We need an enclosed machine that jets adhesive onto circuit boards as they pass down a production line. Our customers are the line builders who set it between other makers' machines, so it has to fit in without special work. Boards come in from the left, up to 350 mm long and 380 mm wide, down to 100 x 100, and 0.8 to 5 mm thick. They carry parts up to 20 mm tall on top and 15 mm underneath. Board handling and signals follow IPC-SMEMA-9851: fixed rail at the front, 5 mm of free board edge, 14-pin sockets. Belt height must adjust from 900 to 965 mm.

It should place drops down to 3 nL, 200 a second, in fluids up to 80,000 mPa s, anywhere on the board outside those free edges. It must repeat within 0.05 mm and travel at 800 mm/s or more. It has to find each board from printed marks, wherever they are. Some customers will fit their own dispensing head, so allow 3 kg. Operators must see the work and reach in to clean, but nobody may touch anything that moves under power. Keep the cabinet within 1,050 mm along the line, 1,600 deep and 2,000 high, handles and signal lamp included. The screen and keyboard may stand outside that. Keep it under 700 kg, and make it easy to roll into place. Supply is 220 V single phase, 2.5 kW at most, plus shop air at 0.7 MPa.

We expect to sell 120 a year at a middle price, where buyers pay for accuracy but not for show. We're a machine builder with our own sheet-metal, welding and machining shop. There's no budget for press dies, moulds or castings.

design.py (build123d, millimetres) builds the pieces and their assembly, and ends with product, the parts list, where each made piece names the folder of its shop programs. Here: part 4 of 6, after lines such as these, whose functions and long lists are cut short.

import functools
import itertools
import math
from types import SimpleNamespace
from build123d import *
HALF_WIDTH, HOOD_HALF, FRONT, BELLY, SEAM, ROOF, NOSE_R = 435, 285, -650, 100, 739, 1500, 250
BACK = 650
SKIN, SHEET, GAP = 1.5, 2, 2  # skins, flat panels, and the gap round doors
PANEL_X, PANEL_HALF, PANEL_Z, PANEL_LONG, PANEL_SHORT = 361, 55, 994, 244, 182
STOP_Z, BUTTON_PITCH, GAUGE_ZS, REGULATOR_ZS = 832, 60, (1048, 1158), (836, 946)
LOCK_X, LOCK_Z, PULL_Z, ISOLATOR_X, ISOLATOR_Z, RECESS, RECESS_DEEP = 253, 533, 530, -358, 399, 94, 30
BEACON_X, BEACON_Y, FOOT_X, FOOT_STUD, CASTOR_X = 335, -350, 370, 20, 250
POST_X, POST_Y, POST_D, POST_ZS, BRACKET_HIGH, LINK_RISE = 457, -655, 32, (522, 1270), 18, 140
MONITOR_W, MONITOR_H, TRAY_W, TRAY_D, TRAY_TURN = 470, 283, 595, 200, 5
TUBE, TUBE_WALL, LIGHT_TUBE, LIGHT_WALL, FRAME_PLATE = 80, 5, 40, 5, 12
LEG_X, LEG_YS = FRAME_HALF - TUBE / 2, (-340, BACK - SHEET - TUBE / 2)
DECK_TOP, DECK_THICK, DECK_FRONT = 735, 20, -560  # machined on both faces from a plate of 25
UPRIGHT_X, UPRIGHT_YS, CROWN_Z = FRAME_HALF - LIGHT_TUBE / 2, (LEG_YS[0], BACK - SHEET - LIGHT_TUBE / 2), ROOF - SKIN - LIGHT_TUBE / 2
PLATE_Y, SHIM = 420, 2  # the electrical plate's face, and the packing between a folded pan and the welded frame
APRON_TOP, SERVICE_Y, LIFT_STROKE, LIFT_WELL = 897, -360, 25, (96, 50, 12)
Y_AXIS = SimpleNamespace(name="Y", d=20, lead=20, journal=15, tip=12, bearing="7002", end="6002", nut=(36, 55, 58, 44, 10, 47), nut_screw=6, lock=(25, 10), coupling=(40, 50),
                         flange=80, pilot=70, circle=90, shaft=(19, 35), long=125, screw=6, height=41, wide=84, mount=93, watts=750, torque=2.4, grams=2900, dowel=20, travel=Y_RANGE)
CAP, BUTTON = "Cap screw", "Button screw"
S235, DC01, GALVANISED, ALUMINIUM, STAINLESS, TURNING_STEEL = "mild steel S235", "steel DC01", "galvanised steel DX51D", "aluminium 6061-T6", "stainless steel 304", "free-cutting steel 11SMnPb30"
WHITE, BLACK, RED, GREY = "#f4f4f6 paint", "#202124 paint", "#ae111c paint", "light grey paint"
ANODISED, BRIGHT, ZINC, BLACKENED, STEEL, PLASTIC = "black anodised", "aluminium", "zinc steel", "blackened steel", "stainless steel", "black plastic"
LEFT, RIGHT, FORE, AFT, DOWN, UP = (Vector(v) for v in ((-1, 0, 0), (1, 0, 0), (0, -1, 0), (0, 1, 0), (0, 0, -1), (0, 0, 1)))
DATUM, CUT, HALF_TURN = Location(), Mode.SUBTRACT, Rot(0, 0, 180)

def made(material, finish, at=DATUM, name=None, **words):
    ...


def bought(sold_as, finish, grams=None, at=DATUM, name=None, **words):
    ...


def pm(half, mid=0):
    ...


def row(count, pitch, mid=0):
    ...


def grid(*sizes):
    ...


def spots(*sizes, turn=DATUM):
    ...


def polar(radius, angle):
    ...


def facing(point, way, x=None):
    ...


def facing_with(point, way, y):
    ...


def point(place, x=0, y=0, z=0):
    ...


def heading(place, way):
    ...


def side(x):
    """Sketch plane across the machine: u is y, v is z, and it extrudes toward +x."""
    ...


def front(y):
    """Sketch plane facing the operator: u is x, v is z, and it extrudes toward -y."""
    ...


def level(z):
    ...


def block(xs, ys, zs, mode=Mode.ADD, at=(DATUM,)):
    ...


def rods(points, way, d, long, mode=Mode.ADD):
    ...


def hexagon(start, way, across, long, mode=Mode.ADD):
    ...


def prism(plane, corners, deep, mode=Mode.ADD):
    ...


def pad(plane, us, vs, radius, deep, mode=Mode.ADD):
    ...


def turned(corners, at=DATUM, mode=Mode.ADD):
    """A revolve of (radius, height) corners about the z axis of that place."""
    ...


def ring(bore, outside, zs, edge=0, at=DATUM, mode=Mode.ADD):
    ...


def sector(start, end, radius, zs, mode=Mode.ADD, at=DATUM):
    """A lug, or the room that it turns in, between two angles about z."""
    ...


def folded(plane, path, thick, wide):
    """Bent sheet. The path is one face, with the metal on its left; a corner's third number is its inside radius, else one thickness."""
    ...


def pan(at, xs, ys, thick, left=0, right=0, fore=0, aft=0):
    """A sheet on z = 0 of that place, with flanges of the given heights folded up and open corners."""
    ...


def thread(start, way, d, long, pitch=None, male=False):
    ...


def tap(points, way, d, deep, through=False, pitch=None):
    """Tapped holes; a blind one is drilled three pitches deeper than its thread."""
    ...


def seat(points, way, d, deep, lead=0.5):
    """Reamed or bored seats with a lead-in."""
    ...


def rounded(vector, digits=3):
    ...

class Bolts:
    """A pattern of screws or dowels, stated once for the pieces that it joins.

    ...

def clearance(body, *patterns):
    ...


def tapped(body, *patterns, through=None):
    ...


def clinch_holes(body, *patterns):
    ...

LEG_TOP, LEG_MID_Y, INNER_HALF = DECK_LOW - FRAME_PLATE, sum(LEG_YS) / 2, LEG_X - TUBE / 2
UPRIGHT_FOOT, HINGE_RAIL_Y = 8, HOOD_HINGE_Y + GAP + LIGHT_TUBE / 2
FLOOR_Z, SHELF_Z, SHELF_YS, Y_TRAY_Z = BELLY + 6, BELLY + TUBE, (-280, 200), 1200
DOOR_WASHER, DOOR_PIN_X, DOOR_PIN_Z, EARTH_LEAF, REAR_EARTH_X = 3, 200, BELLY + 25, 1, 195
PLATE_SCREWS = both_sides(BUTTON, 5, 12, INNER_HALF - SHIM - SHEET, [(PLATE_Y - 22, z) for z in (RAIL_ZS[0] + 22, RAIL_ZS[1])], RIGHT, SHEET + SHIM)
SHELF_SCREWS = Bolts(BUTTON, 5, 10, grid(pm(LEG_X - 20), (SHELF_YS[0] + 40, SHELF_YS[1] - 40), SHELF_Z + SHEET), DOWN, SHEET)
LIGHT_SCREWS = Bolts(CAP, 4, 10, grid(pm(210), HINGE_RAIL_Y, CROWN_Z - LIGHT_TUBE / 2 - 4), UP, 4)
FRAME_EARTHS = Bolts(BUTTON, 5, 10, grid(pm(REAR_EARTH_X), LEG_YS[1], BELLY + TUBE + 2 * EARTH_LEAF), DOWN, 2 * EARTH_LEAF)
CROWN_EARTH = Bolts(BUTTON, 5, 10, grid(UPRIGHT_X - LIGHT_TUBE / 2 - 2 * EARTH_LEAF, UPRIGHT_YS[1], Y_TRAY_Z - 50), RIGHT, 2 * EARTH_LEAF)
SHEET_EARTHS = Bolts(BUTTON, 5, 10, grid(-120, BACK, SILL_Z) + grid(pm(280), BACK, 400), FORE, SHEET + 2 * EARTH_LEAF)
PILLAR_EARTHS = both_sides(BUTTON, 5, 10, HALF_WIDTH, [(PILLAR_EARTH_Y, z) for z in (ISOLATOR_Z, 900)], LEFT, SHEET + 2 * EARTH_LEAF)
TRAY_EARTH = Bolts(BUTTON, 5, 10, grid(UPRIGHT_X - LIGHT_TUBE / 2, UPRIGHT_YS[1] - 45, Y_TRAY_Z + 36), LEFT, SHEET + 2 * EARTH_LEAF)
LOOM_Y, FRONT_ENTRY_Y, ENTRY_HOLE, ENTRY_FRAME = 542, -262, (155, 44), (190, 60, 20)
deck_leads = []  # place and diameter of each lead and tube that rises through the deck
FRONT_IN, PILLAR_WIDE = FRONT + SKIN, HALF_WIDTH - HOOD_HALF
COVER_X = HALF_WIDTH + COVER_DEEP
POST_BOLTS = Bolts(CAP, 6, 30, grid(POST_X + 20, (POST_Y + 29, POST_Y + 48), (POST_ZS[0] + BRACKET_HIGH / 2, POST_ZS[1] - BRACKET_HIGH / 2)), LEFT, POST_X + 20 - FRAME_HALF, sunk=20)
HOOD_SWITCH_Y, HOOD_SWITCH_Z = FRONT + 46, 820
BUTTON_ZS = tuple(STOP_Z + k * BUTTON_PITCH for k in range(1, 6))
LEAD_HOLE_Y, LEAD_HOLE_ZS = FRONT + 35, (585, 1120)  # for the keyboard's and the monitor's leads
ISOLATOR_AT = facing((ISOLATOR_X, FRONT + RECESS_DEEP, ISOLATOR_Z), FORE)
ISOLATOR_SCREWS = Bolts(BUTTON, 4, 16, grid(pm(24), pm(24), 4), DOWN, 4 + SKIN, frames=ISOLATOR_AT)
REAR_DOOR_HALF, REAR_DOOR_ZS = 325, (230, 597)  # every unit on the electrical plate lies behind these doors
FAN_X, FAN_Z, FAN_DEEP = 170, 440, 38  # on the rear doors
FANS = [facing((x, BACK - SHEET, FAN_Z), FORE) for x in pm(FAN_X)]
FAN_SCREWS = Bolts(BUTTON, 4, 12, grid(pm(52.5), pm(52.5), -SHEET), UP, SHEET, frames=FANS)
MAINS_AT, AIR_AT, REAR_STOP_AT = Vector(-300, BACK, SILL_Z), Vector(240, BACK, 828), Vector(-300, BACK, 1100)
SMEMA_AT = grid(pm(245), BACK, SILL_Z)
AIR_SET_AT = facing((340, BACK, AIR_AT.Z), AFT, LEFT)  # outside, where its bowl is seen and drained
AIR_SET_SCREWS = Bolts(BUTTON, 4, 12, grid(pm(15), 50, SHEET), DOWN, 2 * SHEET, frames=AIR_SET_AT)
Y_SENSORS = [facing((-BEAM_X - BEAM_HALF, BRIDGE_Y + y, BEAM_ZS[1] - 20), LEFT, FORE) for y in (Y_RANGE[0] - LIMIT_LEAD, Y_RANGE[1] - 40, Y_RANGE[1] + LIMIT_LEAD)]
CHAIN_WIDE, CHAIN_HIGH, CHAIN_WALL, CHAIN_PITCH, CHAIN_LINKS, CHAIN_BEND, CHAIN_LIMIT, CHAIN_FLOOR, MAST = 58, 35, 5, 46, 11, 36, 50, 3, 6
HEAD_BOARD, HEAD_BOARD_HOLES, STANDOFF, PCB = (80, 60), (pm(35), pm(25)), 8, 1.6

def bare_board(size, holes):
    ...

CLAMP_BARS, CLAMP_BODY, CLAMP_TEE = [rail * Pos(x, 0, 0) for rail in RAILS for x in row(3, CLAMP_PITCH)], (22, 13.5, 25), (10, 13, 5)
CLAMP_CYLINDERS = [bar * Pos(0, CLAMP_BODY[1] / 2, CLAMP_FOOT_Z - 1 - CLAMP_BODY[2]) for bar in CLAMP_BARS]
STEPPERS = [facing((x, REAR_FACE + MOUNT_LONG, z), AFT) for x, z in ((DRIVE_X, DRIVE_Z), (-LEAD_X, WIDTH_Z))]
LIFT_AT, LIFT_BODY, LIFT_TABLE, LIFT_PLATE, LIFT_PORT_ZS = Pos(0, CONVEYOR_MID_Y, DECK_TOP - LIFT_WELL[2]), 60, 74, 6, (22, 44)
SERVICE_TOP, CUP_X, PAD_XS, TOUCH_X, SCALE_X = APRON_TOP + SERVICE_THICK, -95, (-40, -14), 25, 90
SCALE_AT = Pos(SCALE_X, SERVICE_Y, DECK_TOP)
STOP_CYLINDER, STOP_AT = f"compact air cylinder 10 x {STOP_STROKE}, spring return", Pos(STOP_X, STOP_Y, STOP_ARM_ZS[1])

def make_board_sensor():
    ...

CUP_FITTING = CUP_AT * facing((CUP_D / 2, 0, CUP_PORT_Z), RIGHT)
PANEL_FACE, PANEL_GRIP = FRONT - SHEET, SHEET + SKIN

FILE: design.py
GAUGES, REGULATORS, BUTTONS = ([facing((x, PANEL_FACE, z), FORE) for z in zs] for x, zs in ((-PANEL_X, GAUGE_ZS), (-PANEL_X, REGULATOR_ZS), (PANEL_X, BUTTON_ZS)))
STOP_BUTTONS = [facing((PANEL_X, PANEL_FACE, STOP_Z), FORE), facing(REAR_STOP_AT, AFT)]
GAUGE, STOP_BUTTON, STOP_PUSH = "digital pressure switch 30 x 30, 24 V, panel clip", "emergency stop button 22, latching, 2 NC, with guard", 4


@bought(GAUGE, "white plastic", 40, GAUGES, material="ABS")
def make_pressure_switch():
    with BuildPart() as p:
        pad(level(0), pm(18), pm(18), 2, 6)
        pad(level(-32), pm(15), pm(15), 1, 32)
        prism(front(4), [(-15.7, -PANEL_GRIP), (15.7, -PANEL_GRIP), (15, -10), (-15, -10)], 8)  # clips
        block(pm(12), (-4, 12), (5, 6), CUT)
        rods(grid(row(3, 8), -11, 6), UP, 4.5, 1)  # keys
    return p.part


@bought(GAUGE, "#3c4656 plastic", 3, GAUGES, material="PC")
def make_pressure_display():
    with BuildPart() as p:
        block(pm(12), (-4, 12), (5, 5.8))
    return p.part


@bought("precision air regulator 0.8 MPa, panel mount M28", "light grey plastic", 160, REGULATORS)
def make_regulator():
    with BuildPart() as p:
        pad(level(-PANEL_GRIP - 46), pm(19), pm(19), 4, 46)
        turned([(0, -PANEL_GRIP), (14, -PANEL_GRIP), (14, 10), (13, 10), (13, 24), (12.5, 24), (12.5, 48, 2), (0, 48)])
        rods([Vector(*polar(13, a), 28) for a in range(0, 360, 30)], UP, 2.4, 21, CUT)
        thread((0, 0, -1), UP, 28, 11, 1, male=True)
    return p.part


@bought("ring nut M28x1", "white plastic", 8, REGULATORS, material="acetal (POM)")
def make_regulator_nut():
    with BuildPart() as p:
        turned([(14, 0), (22, 0), (22, 4), (19, 9), (14, 9)])
        thread((0, 0, 0), UP, 28, 9, 1)
    return p.part


@bought("metal push button 22, 24 V, ring light", STEEL, 35, BUTTONS)
def make_push_button():
    with BuildPart() as p:
        turned([(0, -38), (9.5, -38), (9.5, -20), (11, -20), (11, 0), (13.5, 0), (13.5, 1), (11.5, 3), (9, 3), (9, 1.8), (8, 1.8), (8, 3), (0, 3)])
        thread((0, 0, 0), DOWN, 22, 20, 1, male=True)
    return p.part


@bought(STOP_BUTTON, "#e3c51c plastic", 40, STOP_BUTTONS, material="PA6")
def make_stop_button():
    with BuildPart() as p:
        turned([(0, -44), (10.5, -44), (10.5, -20), (11, -20), (11, 0), (29, 0), (29, 3), (24, 16), (21, 16), (19, 4), (6.05, 4), (6.05, -6), (8.05, -6), (8.05, -9 - STOP_PUSH), (0, -9 - STOP_PUSH)])
        block(pm(25), pm(30), (-44, 16), Mode.INTERSECT)
        thread((0, 0, 0), DOWN, 22, 20, 1, male=True)
    return p.part


@bought(STOP_BUTTON, "#c41420 plastic", 8, STOP_BUTTONS, material="PA6")
def make_stop_mushroom():
    with BuildPart() as p:
        turned([(0, -9), (8, -9), (8, -6), (6, -6), (6, 13), (14, 15), (14, 23, 3), (0, 25)])
    return p.part


ISOLATOR = "rotary mains isolator 220 V 25 A, two poles, lockable"


@bought(ISOLATOR, "grey plastic", 150, ISOLATOR_AT, material="PA6 V0")
def make_isolator_switch():
    with BuildPart() as p:
        pad(level(-SKIN - 52), pm(29), pm(29), 3, 52)
        rods((0, 0, 0), DOWN, 10.1, 24, CUT)
        tapped(p, ISOLATOR_SCREWS)
    return p.part


@bought(ISOLATOR, "#f0c212 plastic", 20, ISOLATOR_AT, material="PC")
def make_isolator_plate():
    with BuildPart() as p:
        pad(level(0), pm(33), pm(33), 3, 4)
        rods((0, 0, 0), UP, 10.1, 4, CUT)
        sector(-10, 100, 14.1, (1, 4), CUT)
        clearance(p, ISOLATOR_SCREWS)
    return p.part


@bought(ISOLATOR, "#d0201c plastic", 25, ISOLATOR_AT, material="PC")
def make_isolator_knob():
    with BuildPart() as p:
        turned([(0, -20), (5, -20), (5, 4.1), (29.5, 4.1), (29.5, 16, 1.5), (25, 16), (24, 12), (0, 12)])
        prism(level(12), [(-8, -31, 5), (8, -31, 5), (5, 24, 4), (-5, 24, 4)], 22)
        sector(-10, 10, 14, (1.1, 5))
    return p.part


BEACON, BEACON_AT, BEACON_LENS, BEACON_WASHER = "LED signal tower 42, three colours, 24 V", Pos(BEACON_X, BEACON_Y, ROOF), (138, 284), 3


@bought(BEACON, "chrome", 160, BEACON_AT)
def make_beacon_stem():
    with BuildPart() as p:
        with BuildSketch(Plane.XZ):
            with BuildLine():
                Polyline((11, 55), (11, 20), (15, 17), (15, 0), (11, 0), (11, -14), (0, -14), (0, BEACON_LENS[0]), (21, BEACON_LENS[0]))
                Spline((21, BEACON_LENS[0]), (11, 55), tangents=((0, -1), (0, -1)))
            make_face()
        revolve(axis=Axis.Z)
        hexagon((0, 0, 0), UP, 32, 17)
        rods((0, -19, BEACON_LENS[0] - 8), FORE, 7, 3)  # head of the screw that holds the lamp
        thread((0, 0, 0), DOWN, 22, 14, 1, male=True)
    return p.part


@made(S235, ZINC, BEACON_AT * Pos(0, 0, -SKIN - BEACON_WASHER))
def make_beacon_washer():  # spreads a knock over the skin
    with BuildPart() as p:
        ring(22.3, 90, (0, BEACON_WASHER))
    return p.part


@bought(BEACON, "white plastic", 30, BEACON_AT)
def make_beacon_lamp():
    with BuildPart() as p:
        ring(0, 22, BEACON_LENS)
        for way in (FORE, RIGHT, AFT, LEFT):
            rods([way * 10 + UP * z for z in row(20, 7, sum(BEACON_LENS) / 2)], way, 4, 2.5)  # LEDs
    return p.part


@bought(BEACON, "clear", 40, BEACON_AT, material="PC")
def make_beacon_lens():
    with BuildPart() as p:
        ring(38, 42, BEACON_LENS)
    return p.part


@bought(BEACON, "chrome", 20, BEACON_AT)
def make_beacon_cap():
    with BuildPart() as p:
        turned([(0, BEACON_LENS[1]), (21, BEACON_LENS[1]), (21, 303, 12), (0, 305)])
    return p.part


# ---------------------------------------------------------------- Electrical plate, computer and air

def on_plate(x, z):
    return facing((x, PLATE_Y, z), AFT, LEFT)


def before_plate(x, z):
    return facing((x, PLATE_Y - SHEET, z), FORE)


DRIVE_ROW, DUCT_Z, DIN_ROW, AIR_ROW, DUCT, DIN_X, DIN_LONG = 490, 365, 278, 635, 60, -107, 430
BIG_DRIVE, SMALL_DRIVE, JET_BOX, SUPPLY, STEP_DRIVE, MAINS_FILTER = (56, 160, 150), (44, 160, 150), (70, 160, 130), (62, 160, 112), (34, 118, 76), (50, 100, 62)
Y_DRIVE_X, SMALL_DRIVE_XS, JET_X, SUPPLY_X, FILTER_X, STEP_DRIVE_XS = 290, (230, 170), 80, -10, -90, (-220, -280)
BREAKER_X, CONTACTOR_XS, RELAY_X, SMALL_SUPPLY_X, FUSE_X, TERMINAL_X, IO_X, GROMMET_X = -290, (-230, -170), -120, -80, -20, 60, 220, 140
IO_BOARD, IO_BOARD_HOLES = (190, 100), (row(3, 90), pm(45))
IO_PLUGS = dict(zip(("Y sensors", "conveyor", "X sensors", "head", "gauges", "buttons", "relay"), ((x, 36) for x in row(7, 20))))
IO_PLUGS |= dict(zip(("power", "valves", "beacon", "light", "height", "downstream", "upstream"), ((x, -36) for x in (-80, *row(6, 20, 10))))) | {"card": (0, 2)}
EARTH_X, EARTH_Z = -180, 450
EARTH_SCREW = Bolts(BUTTON, 5, 10, grid(EARTH_X, PLATE_Y + 2 * EARTH_LEAF, EARTH_Z), FORE, SHEET + 2 * EARTH_LEAF)
IO_BOARD_AT = on_plate(IO_X, DIN_ROW) * Pos(0, 0, STANDOFF)
IO_BOARD_SCREWS = Bolts(BUTTON, 3, 14, grid(*IO_BOARD_HOLES, PCB), DOWN, PCB + STANDOFF + SHEET, frames=IO_BOARD_AT)
MODULES = [(BIG_DRIVE, (Y_DRIVE_X,)), (SMALL_DRIVE, SMALL_DRIVE_XS), (JET_BOX, (JET_X,)), (SUPPLY, (SUPPLY_X,)), (STEP_DRIVE, STEP_DRIVE_XS), (MAINS_FILTER, (FILTER_X,))]
MODULE_SCREWS = Bolts(BUTTON, 4, 8, [p for size, xs in MODULES for p in grid(xs, PLATE_Y + SHEET, pm(size[1] / 2 + 6, DRIVE_ROW))], FORE, 2 * SHEET)
DUCT_SCREWS = Bolts(BUTTON, 4, 8, grid(row(3, 300), PLATE_Y + SHEET, DUCT_Z), FORE, 2 * SHEET)
DIN_SCREWS = Bolts(BUTTON, 4, 6, grid(pm(DIN_LONG / 2 - 7, DIN_X), PLATE_Y + 1, DIN_ROW), FORE, 1 + SHEET)
MANIFOLD_X, EJECTOR_X = 0, 230
AIR_SCREWS = Bolts(BUTTON, 4, 8, grid(pm(56, MANIFOLD_X) + pm(36, EJECTOR_X), PLATE_Y - 2 * SHEET, AIR_ROW), AFT, 2 * SHEET)
PLATE_PATTERNS = (MODULE_SCREWS, DUCT_SCREWS, DIN_SCREWS, AIR_SCREWS)
GROMMETS = [on_plate(x, AIR_ROW) for x in pm(GROMMET_X)]
PC_X, PC_Y, PC_SIZE, TANK_X, SHELF_TOP = -100, -40, (430, 400, 177), 240, SHELF_Z + SHEET
PC_SCREWS = Bolts(BUTTON, 5, 8, grid(pm(PC_SIZE[0] / 2 + 9, PC_X), pm(150, PC_Y), SHELF_TOP + SHEET), DOWN, 2 * SHEET)
TANK_SCREWS = Bolts(BUTTON, 5, 8, grid(pm(66, TANK_X), pm(70, PC_Y), SHELF_TOP + SHEET), DOWN, 2 * SHEET)


@made(GALVANISED, ZINC)
def make_electrical_plate():
    with BuildPart() as p:
        pan(facing((0, PLATE_Y, 0), FORE), pm(INNER_HALF - SHIM), (FLOOR_Z + 38, 686), SHEET, 38, 38, 20, 20)
        rods([g.position for g in GROMMETS], FORE, 44, SHEET, CUT)
        clearance(p, PLATE_SCREWS)
        clinch_holes(p, *PLATE_PATTERNS, IO_BOARD_SCREWS, EARTH_SCREW)
    return p.part


# Earth points, z out of the metal and y along the lug's barrel
def under_head(at, barrel):
    return facing_with(point(at, z=-2 * EARTH_LEAF), heading(at, UP), barrel)


def under_nut(at, barrel):
    return facing_with(point(at, z=-SHEET), heading(at, DOWN), barrel)


# The front door, the hood and both side covers have a welded earth stud, whose wide flange is left bare of powder for the lug
STUD_FLANGE, STUD_FLANGE_D = 0.8, 13
EARTH_STUDS = [facing_with((-230, FRONT_IN, 400), AFT, DOWN), facing_with((200, -280, ROOF - SKIN), DOWN, RIGHT),
               *(facing_with((s * (COVER_X - SKIN), 300, 520), LEFT * s, DOWN) for s in (-1, 1))]
STUD_LUGS = [at * Pos(0, 0, STUD_FLANGE) for at in EARTH_STUDS]
PLATE_LUG, CROWN_LUG, TRAY_LUG = under_head(EARTH_SCREW.at[0], DOWN), under_head(CROWN_EARTH.at[0], DOWN), under_nut(TRAY_EARTH.at[0], UP)
FRAME_LUGS, PILLAR_LUGS = [under_head(at, FORE) for at in FRAME_EARTHS.at], [under_nut(at, way) for at, way in zip(PILLAR_EARTHS.at, (UP, DOWN) * 2)]
PANEL_LUG, *DOOR_LUGS = (under_nut(at, way) for at, way in zip(SHEET_EARTHS.at, (RIGHT, DOWN, DOWN)))


@bought("earthing weld stud M5x10, flange 13", ZINC, 2.3, EARTH_STUDS, material="mild steel S235")
def make_earth_stud():
    with BuildPart() as p:
        turned([(0, 0), (STUD_FLANGE_D / 2, 0), (STUD_FLANGE_D / 2, STUD_FLANGE), (2.5, STUD_FLANGE), (2.5, 9.5), (2, 10), (0, 10)])
        thread((0, 0, 1), UP, 5, 9, male=True)
    return p.part


@bought("serrated lock washer DIN 6798 A 5.3", ZINC, material="spring steel")
def make_earth_lock_washer():
    with BuildPart() as p:
        ring(5.3, 10, (0, EARTH_LEAF))
    return p.part


@bought("ring lug DIN 46234 5-6, for two earth wires", BRIGHT, material="copper")
def make_earth_lug():
    with BuildPart() as p:
        ring(5.3, 10, (EARTH_LEAF, 2 * EARTH_LEAF))
        block(pm(3), (4, 15), (EARTH_LEAF, 2 * EARTH_LEAF))
        rods((0, 9, EARTH_LEAF + 3.2), AFT, 6, 6)  # barrel
    return p.part


@bought("open grommet 44", "black rubber", at=GROMMETS, material="rubber EPDM")
def make_grommet():
    with BuildPart() as p:
        turned([(19, -4), (23, -4), (23, -SHEET), (22, -SHEET), (22, 0), (25, 0), (25, 2), (19, 2)])
    return p.part


def module(size, plugs, fins=0):
    """A unit with two mounting tabs, plugs on its face and a finned side."""
    wide, high, deep = size
    with BuildPart() as p:
        block(pm(wide / 2), pm(high / 2), (0, deep))
        pad(level(0), pm(wide / 2 - 3), pm(high / 2 + 12), 3, SHEET)
        block(pm(6, wide / 2 - 11), pm(high / 2 / plugs - 6), (deep, deep + 10), at=spots(0, row(plugs, (high - 10) / plugs), 0))
        if fins:
            block((-wide / 2, 7 - wide / 2), pm(high / 2), pm(2.5), CUT, spots(0, 0, row(fins, 10, deep / 2)))
        clearance(p, MODULE_SCREWS)
    return p.part


@bought("AC servo drive 750 W, 220 V, 15 A peak", "dark grey plastic", 1300, on_plate(Y_DRIVE_X, DRIVE_ROW))
def make_y_servo_drive():
    return module(BIG_DRIVE, 4, 11)


@bought("AC servo drive 400 W, 220 V, 9 A peak, with brake output", "dark grey plastic", 900, [on_plate(x, DRIVE_ROW) for x in SMALL_DRIVE_XS])
def make_servo_drive():
    return module(SMALL_DRIVE, 4, 11)


@bought("jet valve pulse and heater controller 24 V 60 W", GREY, 1100, on_plate(JET_X, DRIVE_ROW))
def make_jet_controller():
    return module(JET_BOX, 3)


@bought("power supply 220 V to 24 V 15 A, fused", BRIGHT, 1300, on_plate(SUPPLY_X, DRIVE_ROW))
def make_power_supply():
    return module(SUPPLY, 2, 8)


@bought("stepper driver 24 V 4.2 A", "black paint", 280, [on_plate(x, DRIVE_ROW) for x in STEP_DRIVE_XS])
def make_stepper_driver():
    return module(STEP_DRIVE, 2, 5)


@bought("mains filter 250 V 16 A", STEEL, 350, on_plate(FILTER_X, DRIVE_ROW))
def make_mains_filter():
    return module(MAINS_FILTER, 2)


@bought("slotted wiring duct 60 x 60", "grey plastic", at=on_plate(0, DUCT_Z), material="PVC")
def make_wiring_duct():
    with BuildPart() as p:
        block(pm(335), pm(DUCT / 2), (0, DUCT))
        block(pm(335), pm(DUCT / 2 - SHEET), (SHEET, DUCT), CUT)
        block(pm(5), pm(DUCT / 2), (8, DUCT), CUT, spots(row(33, 20), 0, 0))
        clearance(p, DUCT_SCREWS)
    return p.part


@bought("DIN rail TS 35 x 7.5, EN 60715", ZINC, at=on_plate(DIN_X, DIN_ROW), material=GALVANISED)
def make_din_rail():
    half = [(13.5, 0), (13.5, 6.5), (17.5, 6.5), (17.5, 7.5), (12.5, 7.5), (12.5, 1)]
    with BuildPart() as p:
        prism(side(-DIN_LONG / 2), half + [(-y, z) for y, z in half[::-1]], DIN_LONG)
        clearance(p, DIN_SCREWS)
    return p.part


def din_unit(wide, high, deep, nose, ways):
    with BuildPart() as p:
        half = [(17, 4), (high / 2, 4), (high / 2, deep - 18), (nose / 2, deep - 18), (nose / 2, deep)]
        prism(side(-wide / 2), half + [(-y, z) for y, z in half[::-1]] + [(-17, 6.5), (-17.55, 6.5), (-17.55, 7.5), (17.55, 7.5), (17.55, 6.5), (17, 6.5)], wide)
        rods(grid(row(ways, wide / ways), pm(high / 2 - 8), deep - 18), DOWN, 4.5, 5, CUT)  # terminal screws
    return p.part


@bought("circuit breaker 16 A, curve C, with 30 mA residual-current trip, two poles, 220 V", "white plastic", 220, on_plate(BREAKER_X, DIN_ROW))
def make_breaker():
    return din_unit(36, 84, 76, 45, 2)


@bought("contactor 220 V 18 A, four poles and mirror contact, 24 V coil", "light grey plastic", 480, [on_plate(x, DIN_ROW) for x in CONTACTOR_XS])
def make_contactor():
    return din_unit(45, 84, 95, 45, 4)


@bought("two-channel safety relay 24 V, with monitored manual reset", "yellow plastic", 200, on_plate(RELAY_X, DIN_ROW))
def make_safety_relay():
    return din_unit(22.5, 84, 115, 50, 3)


@bought("DIN rail power supply 220 V to 12 V 5 A, fused", "dark grey plastic", 330, on_plate(SMALL_SUPPLY_X, DIN_ROW))
def make_monitor_supply():
    return din_unit(40, 84, 100, 50, 4)


FUSES = {"steppers": 6.3, "jet controller": 4, "brake": 1, "safety relay": 2, "I/O board": 2, "fans": 1, "monitor": 2.5, "scale": 1}  # amperes; the last two on 12 V


@bought(f"fuse terminal block 24 V, {len(FUSES)} ways and 0 V bar, with 5 x 20 fuses of {', '.join(map(str, FUSES.values()))} A", "grey plastic", 190, on_plate(FUSE_X, DIN_ROW))
def make_fuse_block():
    return din_unit(8 * len(FUSES), 84, 72, 40, len(FUSES))


@bought("terminal strip, 10 ways with earth bar", "grey plastic", 160, on_plate(TERMINAL_X, DIN_ROW))
def make_terminal_strip():
    return din_unit(72, 84, 68, 24, 10)


@made("FR4", "green", IO_BOARD_AT, "IO board")
def make_io_board():
    return bare_board(IO_BOARD, IO_BOARD_HOLES)


@bought("filter regulator 40 um, 0.7 MPa, on bracket", GREY, 420, AIR_SET_AT)
def make_filter_regulator():
    with BuildPart() as p:
        block(pm(22), (10, 60), (0, SHEET))
        block(pm(22), (10, 14), (0, 30))
        block(pm(20), (-18, 14), (22, 62))
        turned([(0, -106), (4, -106), (4, -92), (6, -92), (17, -80), (17, -18), (0, -18)], facing((0, 0, 42), AFT))  # bowl and drain cock
        turned([(0, 14), (17, 14), (14, 24), (14, 34), (0, 34)], facing((0, 0, 42), AFT))
        clearance(p, AIR_SET_SCREWS)
    return p.part


@bought("valve manifold 24 V: dump, stop pin, lift and clamp, and vacuum valves", GREY, 620, before_plate(MANIFOLD_X, AIR_ROW))
def make_valve_manifold():
    with BuildPart() as p:
        block(pm(64), pm(12), (0, SHEET))
        block(pm(48), pm(30), (0, 26))
        block(pm(9), (-44, 36), (26, 56), at=spots(row(4, 22), 0, 0))
        clearance(p, AIR_SCREWS)
    return p.part


@bought("vacuum ejector 1.0 with filter and trap bowl", PLASTIC, 90, before_plate(EJECTOR_X, AIR_ROW))
def make_ejector():
    with BuildPart() as p:
        block(pm(43), pm(8), (0, SHEET))
        pad(level(0), pm(28), pm(14), 4, 20)
        rods((12, -13, 10), FORE, 18, 42)  # bowl
        clearance(p, AIR_SCREWS)
    return p.part


@made(GALVANISED, ZINC)
def make_shelf():
    with BuildPart() as p:
        pan(Pos(0, 0, SHELF_Z), pm(LEG_X), SHELF_YS, SHEET, fore=20, aft=20)
        clearance(p, SHELF_SCREWS)
        clinch_holes(p, PC_SCREWS, TANK_SCREWS)
    return p.part


@bought("industrial PC 4U, 220 V 250 W, with six-axis motion card", "#2b2d31 paint", 14000, Pos(PC_X, PC_Y, SHELF_TOP))
def make_computer():
    wide, deep, high = PC_SIZE
    with BuildPart() as p:
        block(pm(wide / 2), pm(deep / 2), (0, high))
        block(pm(wide / 2 + 18), pm(deep / 2 - 30), (0, SHEET))
        block(pm(3), (-deep / 2, 4 - deep / 2), (25, high - 25), CUT, spots(row(14, 14, -95), 0, 0))  # air inlet
        block((40, 190), (-deep / 2, 3 - deep / 2), pm(20), CUT, spots(0, 0, row(3, 45, high / 2)))  # drive bays
        clearance(p, PC_SCREWS)
    return p.part


@bought("air reservoir 2 l, 1 MPa", "blue paint", 1900, Pos(TANK_X, PC_Y, SHELF_TOP))
def make_reservoir():
    with BuildPart() as p:
        turned([(0, -130), (55, -130, 35), (55, 130, 35), (0, 130)], facing((0, 0, 68), AFT))
        block(pm(76), pm(12), (0, SHEET), at=spots(0, pm(70), 0))
        block(pm(30), pm(12), (0, 30), at=spots(0, pm(70), 0))
        clearance(p, TANK_SCREWS)
    return p.part


@bought("fan 120 x 38, 24 V 6 W, with finger guard", PLASTIC, 280, FANS)
def make_fan():
    with BuildPart() as p:
        pad(level(0), pm(60), pm(60), 6, FAN_DEEP)
        rods((0, 0, 0), UP, 114, FAN_DEEP, CUT)
        rods((0, 0, 2), UP, 44, FAN_DEEP - 2)
        block(pm(58), pm(2.5), (FAN_DEEP - 4, FAN_DEEP), at=[Rot(0, 0, a) for a in (0, 90)])
        block((20, 52), pm(14), pm(0.75), at=[Rot(0, 0, a) * Pos(0, 0, 17) * Rot(35, 0, 0) for a in range(0, 360, 72)])
        tapped(p, FAN_SCREWS)
    return p.part


@bought("LED work light 400, 24 V 8 W", "white plastic", 260, Pos(0, HINGE_RAIL_Y, CROWN_Z - LIGHT_TUBE / 2))
def make_work_light():
    with BuildPart() as p:
        prism(side(-198), [(-15, 0), (-15, -20, 10), (15, -20, 10), (15, 0)], 396)
        block(pm(220), pm(10), (-4, 0))
        clearance(p, LIGHT_SCREWS)
    return p.part


GLANDS = [facing(MAINS_AT, AFT)] + [facing((HALF_WIDTH, LEAD_HOLE_Y, z), RIGHT) for z in LEAD_HOLE_ZS]


@bought("cable gland M20x1.5", PLASTIC, 12, GLANDS, material="PA6")
def make_cable_gland():
    with BuildPart() as p:
        hexagon((0, 0, 0), UP, 22, 4)
        turned([(0, -9), (10, -9), (10, 5), (11, 5), (11, 14, 3), (8, 18), (0, 18)])
        rods((0, 0, -9), UP, 13, 27, CUT)
        thread((0, 0, 0), DOWN, 20, 9, 1.5, male=True)
    return p.part


def rear_socket(d, long):
    with BuildPart() as p:
        hexagon((0, 0, 0), UP, 27, 4)
        ring(0, d, (3, long), 1)
        rods((0, 0, 0), DOWN, 22, 16)
        rods((0, 0, long), DOWN, d - 6, long - 6, CUT)
        thread((0, 0, 0), DOWN, 22, 16, 1, male=True)
    return p.part


@bought("SMEMA socket, 14 pins", PLASTIC, 20, [facing(at, AFT) for at in SMEMA_AT], "SMEMA socket")
def make_smema_socket():
    return rear_socket(24, 16)


@bought("bulkhead air inlet for 8 tube", "chrome", 50, facing(AIR_AT, AFT))
def make_air_inlet():
    return rear_socket(14, 18)


# ---------------------------------------------------------------- Operator station

POST = Pos(POST_X, POST_Y, 0)
POST_WALL, POST_SOCKET, COLLAR_HIGH, KNUCKLE_D, PIVOT_UP = 2, 12, 37, 38, 31
KEYBOARD_ARM = SimpleNamespace(name="Keyboard", collar=POST_ZS[0] + BRACKET_HIGH, long=153, way=34, top=641, link=250, link_way=-66, face=TRAY_TURN, elbow_range=(0, 90), wrist_range=(-5, 45))
MONITOR_ARM = SimpleNamespace(name="Monitor", collar=1086, long=94, way=53, top=1156, link=290, link_way=12, face=0, elbow_range=(-60, 0), wrist_range=(0, 30))

def post_bracket(z, way):
    with BuildPart() as p:
        prism(level(z), [(HALF_WIDTH - POST_X, -21, 14), (20, -21, 19), (20, 57, 2), (HALF_WIDTH - POST_X, 57)], BRACKET_HIGH)
        seat((0, 0, z + BRACKET_HIGH * (way.Z < 0)), way, POST_D + 0.1, POST_SOCKET)
        tap((0, -21, z + BRACKET_HIGH / 2 - 2.5 * way.Z), AFT, 5, 6, through=True)
        clearance(p, POST_BOLTS)
    return p.part


@made(ALUMINIUM, ANODISED, POST)
def make_lower_post_bracket():
    return post_bracket(POST_ZS[0], DOWN)


@made(ALUMINIUM, ANODISED, POST)
def make_upper_post_bracket():
    return post_bracket(POST_ZS[1] - BRACKET_HIGH, UP)


@made(STAINLESS, "chrome", POST * Pos(0, 0, POST_ZS[0] + BRACKET_HIGH - POST_SOCKET))
def make_post():
    with BuildPart() as p:
        ring(POST_D - 2 * POST_WALL, POST_D, (0, POST_ZS[1] - POST_ZS[0] - 2 * (BRACKET_HIGH - POST_SOCKET) - 0.4))
    return p.part


def swivel_pin():
    """Hangs from z = 0; its lug ends the turn."""
    turned([(0, 1), (8, 1), (8, -18), (10, -18), (10, -22), (0, -22)])
    sector(-10, 10, 14, (-8, 0))


def swivel_socket(at, turn, limits):
    turned([(0, 0), (8.04, 0), (8.04, -17.96), (10.04, -17.96), (10.04, -22.1), (0, -22.1)], at, CUT)
    sector(turn + limits[0] - 10, turn + limits[1] + 10, 14.1, (-8.1, 0), CUT, at)


def buy_arm(a):
    """A gas-spring arm without its head: base on the post with its clip, and link with its cover. Its two swivels have friction washers."""
    sold_as = f"gas-spring {a.name.lower()} arm, 2 to 9 kg, for a 32 post"
    a.at = POST * Pos(0, 0, a.collar) * Rot(0, 0, a.way)
    rise, slope = a.top - a.collar, math.degrees(math.atan2(LINK_RISE, a.link))
    a.elbow = a.at * Pos(a.long, 0, rise) * Rot(0, 0, a.link_way - a.way)
    a.wrist = a.elbow * Pos(a.link, 0, PIVOT_UP + LINK_RISE + 18) * Rot(0, 0, a.face - a.link_way)
    a.set_screw_at = a.at * Rot(0, 0, -115 - a.way) * facing((POST_D / 2 + 5, 0, 16), RIGHT)
    along, span, r = Pos(0, 0, PIVOT_UP) * Rot(0, -slope, 0), math.hypot(a.link, LINK_RISE), KNUCKLE_D / 2

    def sweep_of(stations, wide, radius):
        """Rounded sections that climb from the collar to the elbow: (share of the length, share of the climb, underside, top)."""
        with BuildSketch(*(Plane(side(a.long * s).location * Pos(0, (rise - COLLAR_HIGH) * climb + sum(zs) / 2)) for s, climb, zs in stations)) as sections:
            RectangleRounded(wide, stations[0][2][1] - stations[0][2][0], radius)
        loft(sections.sketch.faces().sort_by(Axis.X))

    @bought(sold_as, "#ececee paint", 420, a.at, f"{a.name} arm base", material="aluminium A380")
    def make_arm_base():
        with BuildPart() as p:
            sweep_of([(s, climb, (6, 36)) for s, climb in ((0.06, 0), (0.25, 0.36), (0.45, 0.68), (0.65, 0.88), (0.82, 0.97), (0.97, 1))], 28, 6)
            ring(0, POST_D + 10, (0, COLLAR_HIGH), 1.5)
            ring(0, KNUCKLE_D, (rise - 33, rise), 1.5, Pos(a.long, 0, 0))
            rods((0, 0, 0), UP, POST_D + 0.1, 2 * COLLAR_HIGH, CUT)
            swivel_socket(Pos(a.long, 0, rise), a.link_way - a.way, a.elbow_range)
            own = a.at.inverse() * a.set_screw_at
            tap(own.position, heading(own, DOWN), 5, 5.5, through=True)
        return p.part

    @bought(sold_as, PLASTIC, 15, a.at, f"{a.name} arm clip", material="ABS")
    def make_arm_clip():
        base = make_arm_base()
        with BuildPart() as p:
            sweep_of([(s, climb, (0, 9)) for s, climb in ((0.45, 0.7), (0.65, 0.88), (0.82, 0.97), (1.12, 1))], 20, 3)
            add(base, mode=CUT)
        return p.part

    @bought(sold_as, "#18181a paint", 950, a.elbow, f"{a.name} arm link", material="aluminium A380")
    def make_arm_link():
        with BuildPart() as p:
            ring(0, KNUCKLE_D, (0, PIVOT_UP + 8), 1.5)
            ring(0, KNUCKLE_D, (PIVOT_UP + LINK_RISE - 22, PIVOT_UP + LINK_RISE + 18), 1.5, Pos(a.link, 0, 0))
            prism(Plane(along * front(15).location), [(-6, 14, 8), (span - 22, 14, 6), (span - 4, -6), (span - 22, -22), (span - 50, -22), (span - 56, -30, 3), (52, -30, 3), (46, -22), (0, -18)], 30)
            swivel_pin()
            swivel_socket(Pos(a.link, 0, PIVOT_UP + LINK_RISE + 18), a.face - a.link_way, a.wrist_range)
        return p.part

    @bought(sold_as, "#d4d5d8 paint", 180, a.elbow, f"{a.name} arm cover", material="aluminium A380")
    def make_arm_cover():
        link = make_arm_link()
        with BuildPart() as p:
            prism(Plane(along * front(21).location), [(20, -10, 12), (span - 24, -10, 12), (span - 24, 24, 16), (20, 24, 16)], 42)
            fillet([e for f in p.faces().filter_by(Axis.Y) for e in f.edges()], 5)
            add(link, mode=CUT)
        return p.part

    a.sold_as, a.base, a.clip, a.arm_link, a.cover = sold_as, make_arm_base, make_arm_clip, make_arm_link, make_arm_cover


buy_arm(KEYBOARD_ARM)
buy_arm(MONITOR_ARM)
ARM_PLATE_HALF, ARM_PLATE_ZS, TRAY_SHIFT, TRAY_LIP, TRAY_THICK = 77.5, (9, 20), (-10, -30), 14, 3
TRAY_AT = KEYBOARD_ARM.wrist * Pos(*TRAY_SHIFT, ARM_PLATE_ZS[1])
TRAY_SCREWS = Bolts(BUTTON, 4, 8, grid(pm(37.5), pm(37.5), ARM_PLATE_ZS[1] + TRAY_THICK), DOWN, TRAY_THICK, frames=KEYBOARD_ARM.wrist)  # VESA 75
MONITOR_AT, MONITOR_DEEP = MONITOR_ARM.wrist * facing((0, -58, -17), AFT, LEFT), 42
MONITOR_SCREWS = Bolts(BUTTON, 4, 10, grid(pm(50), pm(50), 4), DOWN, 4, frames=MONITOR_AT)  # VESA 100
MONITOR = "monitor 19.5 inch, 12 V 20 W"


@bought(KEYBOARD_ARM.sold_as, "#18181a paint", 220, KEYBOARD_ARM.wrist, material="aluminium A380")
def make_keyboard_arm_head():
    with BuildPart() as p:
        swivel_pin()
        ring(0, 54, (0, ARM_PLATE_ZS[0]))
    return p.part


@bought(KEYBOARD_ARM.sold_as, "#ececee paint", 330, KEYBOARD_ARM.wrist, material="aluminium A380")
def make_keyboard_arm_plate():
    (low, top), ys = ARM_PLATE_ZS, (TRAY_SHIFT[1] - TRAY_D / 2, 55)
    with BuildPart() as p:
        pad(level(low), pm(ARM_PLATE_HALF), ys, 6, top - low)
        pad(level(low), pm(ARM_PLATE_HALF - 3), (ys[0] + 3, -55), 3, top - low - 3, CUT)
        tapped(p, TRAY_SCREWS, through=top - low)
    return p.part


@bought(MONITOR_ARM.sold_as, "#18181a paint", 320, MONITOR_ARM.wrist, material="aluminium A380")
def make_monitor_arm_head():
    with BuildPart() as p:
        swivel_pin()
        ring(0, KNUCKLE_D, (0, 18), 1.5)
        prism(side(-14), [(0, 0.5), (0, 17), (-55, 17), (-55, -40), (-44, -40, 6), (-28, 0.5)], 28)
        pad(front(-54), pm(58), pm(58, -17), 8, 4)
        clearance(p, MONITOR_SCREWS)
    return p.part


@made(DC01, WHITE, TRAY_AT)
def make_keyboard_tray():  # its rear edge is folded up, and its front edge down on both sides of the arm's plate
    fore, aft = -TRAY_D / 2, TRAY_D / 2 - TRAY_THICK
    with BuildPart() as p:
        folded(side(-TRAY_W / 2), [(aft, TRAY_LIP), (aft, TRAY_THICK), (fore, TRAY_THICK), (fore, TRAY_THICK - TRAY_LIP)], TRAY_THICK, TRAY_W)
        block(pm(ARM_PLATE_HALF + 2.5, -TRAY_SHIFT[0]), (fore, fore + 2.5 * TRAY_THICK), pm(TRAY_LIP), CUT)
        clearance(p, TRAY_SCREWS)
    return p.part


@bought("USB keyboard, 104 keys", "#1d1e22 plastic", 520, TRAY_AT * Pos(-4, -14, TRAY_THICK), material="ABS")
def make_keyboard():
    keys = [(x, y) for xs in (row(15, 19, -68), row(3, 19, 110), row(4, 19, 178)) for x in xs for y in row(5, 19, -12) + (54,) if not (xs[0] == 91 and y == -12)]
    with BuildPart() as p:
        prism(side(-223), [(-70, 2.5), (70, 2.5), (70, 16, 3), (-70, 15, 3)], 446)
        rods(grid(pm(200), pm(55), 0), UP, 14, 3)
        block(pm(7.5), pm(7.5), (13, 20), at=[Pos(x, y) for x, y in keys])
    return p.part


@bought(MONITOR, PLASTIC, 2000, MONITOR_AT, material="ABS")
def make_monitor():
    with BuildPart() as p:
        pad(level(-MONITOR_DEEP), pm(MONITOR_W / 2), pm(MONITOR_H / 2), 3, 18)
        with BuildSketch(level(18 - MONITOR_DEEP)):
            RectangleRounded(300, 210, 30)
        with BuildSketch(level(0)):
            RectangleRounded(240, 160, 20)
        loft()
        block(pm(MONITOR_W / 2 - 14), pm(MONITOR_H / 2 - 15, 1), (-MONITOR_DEEP, 5 - MONITOR_DEEP), CUT)
        tapped(p, MONITOR_SCREWS)
    return p.part


@bought(MONITOR, "#2a73b8 plastic", 600, MONITOR_AT, material="glass")
def make_screen():
    with BuildPart() as p:
        block(pm(MONITOR_W / 2 - 15.5), pm(MONITOR_H / 2 - 16.5, 1), (2 - MONITOR_DEEP, 5 - MONITOR_DEEP))
    return p.part


# ---------------------------------------------------------------- Cables and air tubes

POWER, SIGNAL, FEEDBACK, MOTOR, AIR, EARTH = "black rubber", "grey rubber", "dark grey rubber", "orange rubber", "#3b8fe0 rubber", "green rubber"
BEND, PLUG_TOP = 3.2, 7
DIN_TOP, SIDE_X, WAY_X, UNDER_DECK, RISER_Y = DIN_ROW + 42, 380, 342, 596, DECK_FRONT - 12
cables, lanes = [], itertools.count()


def cable(d, finish, *stretches):
    """Each stretch is a body and its corners, which are rounded to the cable's bend; between stretches the cable hangs free."""
    through = []
    for body, corners in stretches:
        corners = [Vector(c) for c in corners]
        ways = [(b - a).normalized() for a, b in zip(corners, corners[1:])]
        backs = [0] + [BEND * d * math.tan(math.radians(a.get_angle(b) / 2)) for a, b in zip(ways, ways[1:])] + [0]
        for a, b, way, first, last in zip(corners, corners[1:], ways, backs, backs[1:]):
            ends = [a + way * first, b - way * last]
            ends = ends if (ends[1] - ends[0]).dot(way) > 3 else [a] if a is corners[0] else [b] if b is corners[-1] else [(ends[0] + ends[1]) / 2]
            through += [[body, rounded(p, 1), rounded(way)] for p in ends]
            if abs(way.Z) > 0.999 and min(a.Z, b.Z) < DECK_TOP < max(a.Z, b.Z):
                deck_leads.append((Vector(a.X, a.Y, DECK_TOP), d))
    cables.append({"d": d, "finish": finish, "through": through})


def wire(d, finish, *corners):
    cable(d, finish, ("frame", corners))


def beside(corners, across, u, v):
    """A lane of a loom: the same corners."""
    corners = [Vector(c) for c in corners]
    ways = [(b - a).normalized() for a, b in zip(corners, corners[1:])]
    offset = across * u + ways[0].cross(across) * v
    lane = [corners[0] + offset]
    for corner, a, b in zip(corners[1:], ways, ways[1:] + ways[-1:]):
        mitred = offset - a * (offset.dot(a + b) / a.dot(a + b))
        lane.append(corner + mitred)
        offset = mitred - b * mitred.dot(b)
    return lane


def in_chain(c, u, v):
    return [(body, [point(at, x, u, v) for x in pm(1, CHAIN_PITCH / 2)]) for body, at in zip(c.bodies, c.links)]


class Duct:
    """The next free lane in the wiring duct, and the ways that lead out of it."""

    def __init__(self, d=4, plug=None):
        k = next(lanes)
        self.k, self.z = k, DUCT_Z + (0, 11, -11)[k % 3] * (d < 5.5)
        self.y = PLATE_Y + ((38 + 6 * (k % 2) + 11 * (IO_PLUGS[plug][1] < 20)) if plug else 13 + 8 * (k % 5))
        if plug:
            at = point(IO_BOARD_AT, *IO_PLUGS[plug], PCB + PLUG_TOP)
            self.board = [at, (at.X, self.y, at.Z), (at.X, self.y, self.z)]

    def unit(self, x, z):
        return [(x, self.y, z), (x, self.y, self.z)]

    def end(self, s):
        return s * (SIDE_X + 8 * (self.k % 4)), self.y, self.z

    def to_pillar(self, s, x, y):
        z = 460 + 10 * (self.k % 9)
        return [self.end(s), (self.end(s)[0], 340, self.z), (s * WAY_X, 200, z), (s * WAY_X, -420, z), (x, y, z)]

    def to_deck_hole(self, s, x, y):
        return [self.end(s), (self.end(s)[0], self.y, UNDER_DECK), (x, y, UNDER_DECK)]

    def to_computer(self, s, x, z):
        return [self.end(s), (self.end(s)[0], 330, self.z), (x, PC_BACK + 70, z), (x, PC_BACK, z)]

    def to_grommet(self, s):
        x, z = GROMMET_X * s, AIR_ROW + 6 * (self.k % 5 - 2)
        return [(x, self.y, self.z), (x, self.y, AIR_ROW - 70), (x - 5 * s, self.y + 12, z), (x - 5 * s, PLATE_Y - 40, z)]


def panel_wire(d, finish, first, second):
    lane = Duct(d)
    wire(d, finish, *lane.unit(*first), *lane.unit(*second)[::-1])


def face_plug(size, x, count, k, aside=0):
    """From a plug on a unit's face, out and up to the underside of the deck."""
    x, y, z = x - size[0] / 2 + 11 + aside, PLATE_Y + size[2] + 10, row(count, (size[1] - 10) / count, DRIVE_ROW)[k]
    return [(x, y, z), (x, y + 24, z), (x, y + 24, UNDER_DECK)]


def barrel(lug, beyond=0, aside=0):
    return point(lug, aside, 15 + beyond, EARTH_LEAF + 3.2)


def down(x):
    return x, DIN_TOP


def up(x):
    return x, next(DRIVE_ROW - size[1] / 2 for size, xs in MODULES for middle in xs if abs(x - middle) < size[0] / 2)


# Mains: gland, isolator, breaker, filter, terminals; from there to the computer, the 24 V and 12 V supplies and, through both contactors, the servo drives
PC_BACK, ISOLATOR_BACK = PC_Y + PC_SIZE[1] / 2, FRONT + RECESS_DEEP + SKIN + 52
(FIRST_IN, FIRST_OUT), (SECOND_IN, SECOND_OUT) = ((down(x) for x in pm(10, middle)) for middle in CONTACTOR_XS)
FUSED, MAINS, EARTH_BAR_X = [down(x) for x in row(3, 20, FUSE_X)], [down(x) for x in pm(10, TERMINAL_X + 10)], TERMINAL_X - 20
SERVO_XS, JET_IN = (Y_DRIVE_X, *SMALL_DRIVE_XS), JET_X - 20
wire(10, POWER, MAINS_AT + AFT * 40, MAINS_AT + FORE * 105, (-SIDE_X - 10, 500, 250), (-SIDE_X - 10, -200, 250), (-WAY_X, -280, ISOLATOR_Z - 14), (-WAY_X, -420, ISOLATOR_Z - 14), (ISOLATOR_X, -500, ISOLATOR_Z - 14), (ISOLATOR_X, ISOLATOR_BACK, ISOLATOR_Z - 14))
lane = Duct(7)
wire(7, POWER, *lane.unit(*down(BREAKER_X - 10)), *lane.to_pillar(-1, ISOLATOR_X, -510)[:2], (-WAY_X, 200, ISOLATOR_Z + 14), (-WAY_X, -420, ISOLATOR_Z + 14), (ISOLATOR_X, -500, ISOLATOR_Z + 14), (ISOLATOR_X, ISOLATOR_BACK, ISOLATOR_Z + 14))
for ends in ((down(BREAKER_X + 10), up(FILTER_X - 10)), (up(FILTER_X + 10), MAINS[0]), (MAINS[1], up(SUPPLY_X + 10)), (MAINS[0], down(SMALL_SUPPLY_X)),
             (MAINS[1], FIRST_IN), (FIRST_OUT, SECOND_IN), *((SECOND_OUT, up(x + 10)) for x in SERVO_XS)):
    panel_wire(7, POWER, *ends)
lane = Duct(7)
wire(7, POWER, *lane.unit(*MAINS[0]), *lane.to_computer(-1, PC_X - 170, SHELF_TOP + 50))

# 24 V and 12 V go to the fuse block, and every load has a fuse there. The stepper drivers' 24 V passes a third pole of both contactors
for ends in ((up(SUPPLY_X - 10), FUSED[2]), (FUSED[0], FIRST_IN), (FIRST_OUT, SECOND_IN), *((SECOND_OUT, up(x)) for x in STEP_DRIVE_XS)):
    panel_wire(6, MOTOR, *ends)
for ends in ((down(SMALL_SUPPLY_X), FUSED[2]), (FUSED[0], up(JET_IN)), (FUSED[1], up(SMALL_DRIVE_XS[1] - 10)), (FUSED[1], down(RELAY_X))):
    panel_wire(5, SIGNAL, *ends)
for plug, end in (("power", FUSED[1]), ("relay", down(RELAY_X))):
    lane = Duct(plug=plug)
    wire(4, SIGNAL, *lane.board, *lane.unit(*end)[::-1])
REAR_DOORS, FAN_LOOP_YS, FAN_LOOP_Z = ["left rear door", "right rear door"], (PLATE_Y + 75, BACK - 28), 330
for s, door_body in zip((-1, 1), REAR_DOORS):  # the fans' leads hang in a loop beside the hinges
    lane, x = Duct(), s * (REAR_DOOR_HALF - 15)
    cable(3, POWER, ("frame", [*lane.unit(*FUSED[2]), (x, lane.y, lane.z), (x, FAN_LOOP_YS[0], lane.z), (x, FAN_LOOP_YS[0], FAN_LOOP_Z)]),
          (door_body, [(x, FAN_LOOP_YS[1], FAN_LOOP_Z), (x, FAN_LOOP_YS[1], 345), (s * (FAN_X + 40), BACK - 12, 345), (s * (FAN_X + 40), BACK - 12, FAN_Z - 60)]))

# The safety relay's outputs to both contactor coils. Its reset loop runs through both mirror contacts and the reset button, the lowest of the five
for ends in ((down(RELAY_X), FIRST_IN), (down(RELAY_X), SECOND_IN), (down(RELAY_X), FIRST_OUT), (FIRST_OUT, SECOND_OUT)):
    panel_wire(4, SIGNAL, *ends)
lane, end = Duct(), point(BUTTONS[0], 6, 0, -38)
wire(4, POWER, *lane.unit(*SECOND_OUT), *lane.to_pillar(1, end.X + 6, RISER_Y - 8), (end.X + 6, RISER_Y - 8, end.Z), end + AFT * 12, end)

# Motion bus from the computer through all drives and the jet controller; its I/O lines and the height signal to the board, and SMEMA
lane = Duct(6)
wire(6, FEEDBACK, *lane.unit(*up(Y_DRIVE_X - 10)), *lane.to_computer(1, PC_X + 140, SHELF_TOP + 120))
for a, b in itertools.pairwise((*(x - 10 for x in SERVO_XS), JET_X + 20, *STEP_DRIVE_XS)):
    panel_wire(6, FEEDBACK, up(a), up(b))
for plug, d, z in (("card", 7, 120), ("height", 4, 140)):
    lane = Duct(d, plug)
    wire(d, SIGNAL, *lane.board, *lane.to_computer(1, PC_X + 160, SHELF_TOP + z))
for plug, at in zip(("upstream", "downstream"), SMEMA_AT):
    lane = Duct(plug=plug)
    wire(4, SIGNAL, *lane.board[:2], (lane.board[0].X, lane.y, at.Z), (at.X, lane.y, at.Z), at + FORE * 16)

# Stop buttons and hood switch to the safety relay; buttons, beacon, pressure switches and work light to the I/O board
lane = Duct()
wire(4, POWER, *lane.unit(*down(RELAY_X)), *lane.to_pillar(1, PANEL_X, RISER_Y - 16), (PANEL_X, RISER_Y - 16, STOP_Z), point(STOP_BUTTONS[0], z=-44))
lane = Duct()
wire(4, POWER, *lane.unit(*down(RELAY_X)), *lane.to_deck_hole(-1, REAR_STOP_AT.X, LOOM_Y + 10), (REAR_STOP_AT.X, LOOM_Y + 10, REAR_STOP_AT.Z), point(STOP_BUTTONS[1], z=-44))
lane = Duct()
wire(4, POWER, *lane.unit(*down(RELAY_X)), *lane.to_pillar(-1, -310, -540), (7 - HOOD_HALF, -540, 590), (7 - HOOD_HALF, RISER_Y, 660), (7 - HOOD_HALF, RISER_Y, 750), (7 - HOOD_HALF, HOOD_SWITCH_Y, 756), (7 - HOOD_HALF, HOOD_SWITCH_Y, HOOD_SWITCH_Z - 44))
for plug, s, places, back in (("buttons", 1, BUTTONS, 38), ("gauges", -1, GAUGES, 32)):
    lane, ends = Duct(plug=plug), [point(at, z=-back) for at in places]
    wire(4, SIGNAL, *lane.board, *lane.to_pillar(s, s * PANEL_X, RISER_Y), (s * PANEL_X, RISER_Y, ends[0].Z - 4), ends[0] + DOWN * 4)
    for a, b in itertools.pairwise(ends):
        wire(4, SIGNAL, a + UP * 4, a + UP * 4 + AFT * 18, b + DOWN * 4 + AFT * 18, b + DOWN * 4)
lane = Duct(plug="beacon")
wire(4, SIGNAL, *lane.board, *lane.to_pillar(1, BEACON_X, RISER_Y), (BEACON_X, RISER_Y, 1340), (BEACON_X, -470, 1440), (BEACON_X, BEACON_Y, 1440), (BEACON_X, BEACON_Y, ROOF - 14))
lane, z = Duct(plug="light"), CROWN_Z - 32
wire(4, SIGNAL, *lane.board, *lane.to_deck_hole(-1, -250, LOOM_Y + 10), (-250, LOOM_Y + 10, z), (-250, HINGE_RAIL_Y, z), (-198, HINGE_RAIL_Y, z))

# Y servo and its sensors, and the conveyor's steppers
for k, (d, finish) in enumerate(((8, MOTOR), (6, FEEDBACK))):
    plug, x = point(Y_AXIS.motor_at, -8, Y_AXIS.top + 5, Y_AXIS.plug_zs[k]), 318 + 14 * k
    wire(d, finish, *face_plug(BIG_DRIVE, Y_DRIVE_X, 4, 3 - k, 8 * k - 4), (x, LOOM_Y, UNDER_DECK), (x, LOOM_Y, 790), (plug.X, plug.Y, 880), plug)
lane, ends = Duct(plug="Y sensors"), [point(at, 0, -10, 4) for at in Y_SENSORS]
wire(4, SIGNAL, *lane.board, *lane.to_deck_hole(-1, ends[2].X, LOOM_Y), (ends[2].X, LOOM_Y, ends[2].Z), ends[2] + AFT * 6)
for a, b in itertools.pairwise(ends):
    wire(3, SIGNAL, a + AFT * 6, b + FORE * 6)
for at, x, hole_x in zip(STEPPERS, STEP_DRIVE_XS, (220, -220)):
    plug, start = point(at, 0, -34.5, 48), face_plug(STEP_DRIVE, x, 2, 1)
    wire(6, MOTOR, *start[:2], (*start[2][:2], UNDER_DECK + 30), (hole_x, LOOM_Y, UNDER_DECK + 30), (hole_x, LOOM_Y, plug.Z + 25), plug + UP * 25, plug)

# Conveyor sensors, touch sensor and scale, through the deck's front entry
(FORE_ROW, AFT_ROW), SENSOR_ENDS, SCALE_PLUGS = pm(11, FRONT_ENTRY_Y), [point(at, z=-9) for at in make_board_sensor.at], [point(SCALE_AT, x, -12, 40) for x in (-28, -18)]


def to_end_sensor(s, end):
    return [(s * 68, AFT_ROW, 768), (s * 105, AFT_ROW, 768), (s * 140, AFT_ROW, 748), (end.X, AFT_ROW, 748), end + DOWN * 60, end]


for last in (to_end_sensor(-1, SENSOR_ENDS[0]), [(48, FORE_ROW, 790), (SENSOR_ENDS[1].X, SENSOR_ENDS[1].Y, 790), SENSOR_ENDS[1]], to_end_sensor(1, SENSOR_ENDS[2]),
             [(TOUCH_X, FORE_ROW, 785), (TOUCH_X, SERVICE_Y, 785), (TOUCH_X, SERVICE_Y, APRON_TOP - 30)]):
    lane = Duct(plug="conveyor")
    wire(3, SIGNAL, *lane.board, *lane.to_grommet(1), (*last[0][:2], AIR_ROW + 20), *last)
lane, (data, power) = Duct(), SCALE_PLUGS
wire(4, SIGNAL, (data.X, PC_BACK, 340), (data.X, PC_BACK + 30, 340), (data.X, PC_BACK + 30, 560), (data.X, FORE_ROW, 560), (data.X, FORE_ROW, data.Z), data)
wire(4, POWER, *lane.unit(*FUSED[2]), *lane.to_grommet(1), (power.X, FORE_ROW, AIR_ROW + 30), (power.X, FORE_ROW, power.Z), power)

# Air: filter regulator, inlet, manifold with dump valve, reservoir, panel regulators and their pressure switches; stop pin, lift, clamps and purge cup
PORT_Y, PORT_Z, TANK_Z, REGULATOR_BACK = PLATE_Y - 15, AIR_ROW - 30, SHELF_TOP + 68, PANEL_FACE + PANEL_GRIP + 46
wire(8, AIR, point(AIR_SET_AT, 20, 0, 42), AIR_AT + AFT * 42, AIR_AT + AFT * 8)
wire(8, AIR, AIR_AT + FORE * 16, (AIR_AT.X, LOOM_Y + 13, AIR_AT.Z), (AIR_AT.X, LOOM_Y + 13, AIR_ROW + 4), (GROMMET_X + 8, 500, AIR_ROW + 4), (GROMMET_X + 8, 370, AIR_ROW + 4),
     (GROMMET_X + 8, 370, 540), (38, PORT_Y, 540), (38, PORT_Y, PORT_Z))
wire(8, AIR, (20, PORT_Y, PORT_Z), (20, PORT_Y, 510), (TANK_X, 280, 510), (TANK_X, 280, TANK_Z), (TANK_X, PC_Y + 130, TANK_Z))
for k, (z, gauge) in enumerate(zip(REGULATOR_ZS, GAUGES[::-1])):
    x, y, high = TANK_X + 20 * k - 10, RISER_Y - 10 + 10 * k, 430 + 12 * k
    wire(6, AIR, (x, PC_Y - 130, TANK_Z), (x, -260, TANK_Z), (x, -260, high), (-320, -260, high), (-320, -480, high), (9 - PANEL_X, y, high + 40), (9 - PANEL_X, y, z), (9 - PANEL_X, REGULATOR_BACK, z))
    s, tap_at = 1 - 2 * k, point(gauge, 0, 0, -32)
    wire(4, AIR, (19 * s - PANEL_X, REGULATOR_BACK - 8, z), (34 * s - PANEL_X, REGULATOR_BACK - 8, z), (34 * s - PANEL_X, REGULATOR_BACK, tap_at.Z), tap_at + Vector(9 * s, 22, 0), tap_at + RIGHT * (9 * s))
STOP_PORT, LIFT_PORTS, CLAMP_TUBE_X = point(STOP_AT, 0, 23, 10), [point(LIFT_AT, 28, -32, z) for z in LIFT_PORT_ZS], -300
TEES = [sorted((point(at, x, *CLAMP_TEE[1:]) for at in rail for x in pm(CLAMP_TEE[0])), key=lambda p: p.X) for rail in (CLAMP_CYLINDERS[:3], CLAMP_CYLINDERS[3:])]
wire(6, AIR, (-34, PORT_Y, PORT_Z), (-34, PORT_Y, 570), (EJECTOR_X - 14, PORT_Y + 3, 570), (EJECTOR_X - 14, PORT_Y + 3, AIR_ROW - 14))
for x, y, d, last, rail in (
        (2, PORT_Y, 4, [(56, AFT_ROW, 788), (140, STOP_PORT.Y + 14, 788), (150, STOP_PORT.Y + 14, STOP_PORT.Z), STOP_PORT + AFT * 14, STOP_PORT], ()),
        (-16, PORT_Y, 6, [(28, AFT_ROW, 782), (28, -190, 782), LIFT_PORTS[1] + FORE * 40, LIFT_PORTS[1]], ()),
        (-16, PORT_Y - 9, 6, [(42, AFT_ROW, 778), (42, -210, 778), LIFT_PORTS[0] + FORE * 40, LIFT_PORTS[0]], ()),
        (-7, PORT_Y - 9, 4, [(-60, FORE_ROW, 790), (-195, FORE_ROW, 790), (-195, TEES[0][0].Y, TEES[0][0].Z), TEES[0][0]], ()),
        (-25, PORT_Y - 9, 4, [(-44, AFT_ROW, 772), (-100, -222, 772), (-140, -222, 742), (CLAMP_TUBE_X, -222, 742), (CLAMP_TUBE_X, 200, 742)],
         [(CLAMP_TUBE_X, 200, TEES[1][0].Z), (CLAMP_TUBE_X, TEES[1][0].Y, TEES[1][0].Z), TEES[1][0]])):  # the rear clamps' tube lies in a loop that rolls with the width
    z = 570 + 12 * (y < PORT_Y)
    cable(d, AIR, ("frame", [(x, y, PORT_Z), (x, y, z), (*last[0][:2], z), *last]), *[("moving rail", rail)] * bool(rail))
for body, tees in zip(("frame", "moving rail"), TEES):
    for k in (1, 3):
        cable(4, AIR, (body, tees[k:k + 2]))
end = point(CUP_FITTING, z=5)
wire(6, AIR, (EJECTOR_X, PLATE_Y - 22, AIR_ROW), (EJECTOR_X, 300, AIR_ROW), (-20, FORE_ROW, AIR_ROW), (-20, FORE_ROW, 790), (-20, SERVICE_Y, 790), (-20, SERVICE_Y, end.Z), end)
for lane, first in ((lane := Duct(plug="valves"), lane.board), (lane := Duct(), lane.unit(*down(RELAY_X)))):
    last = lane.to_grommet(-1)
    wire(4, SIGNAL, *first, *last, (MANIFOLD_X - 42, *last[-1][1:]))
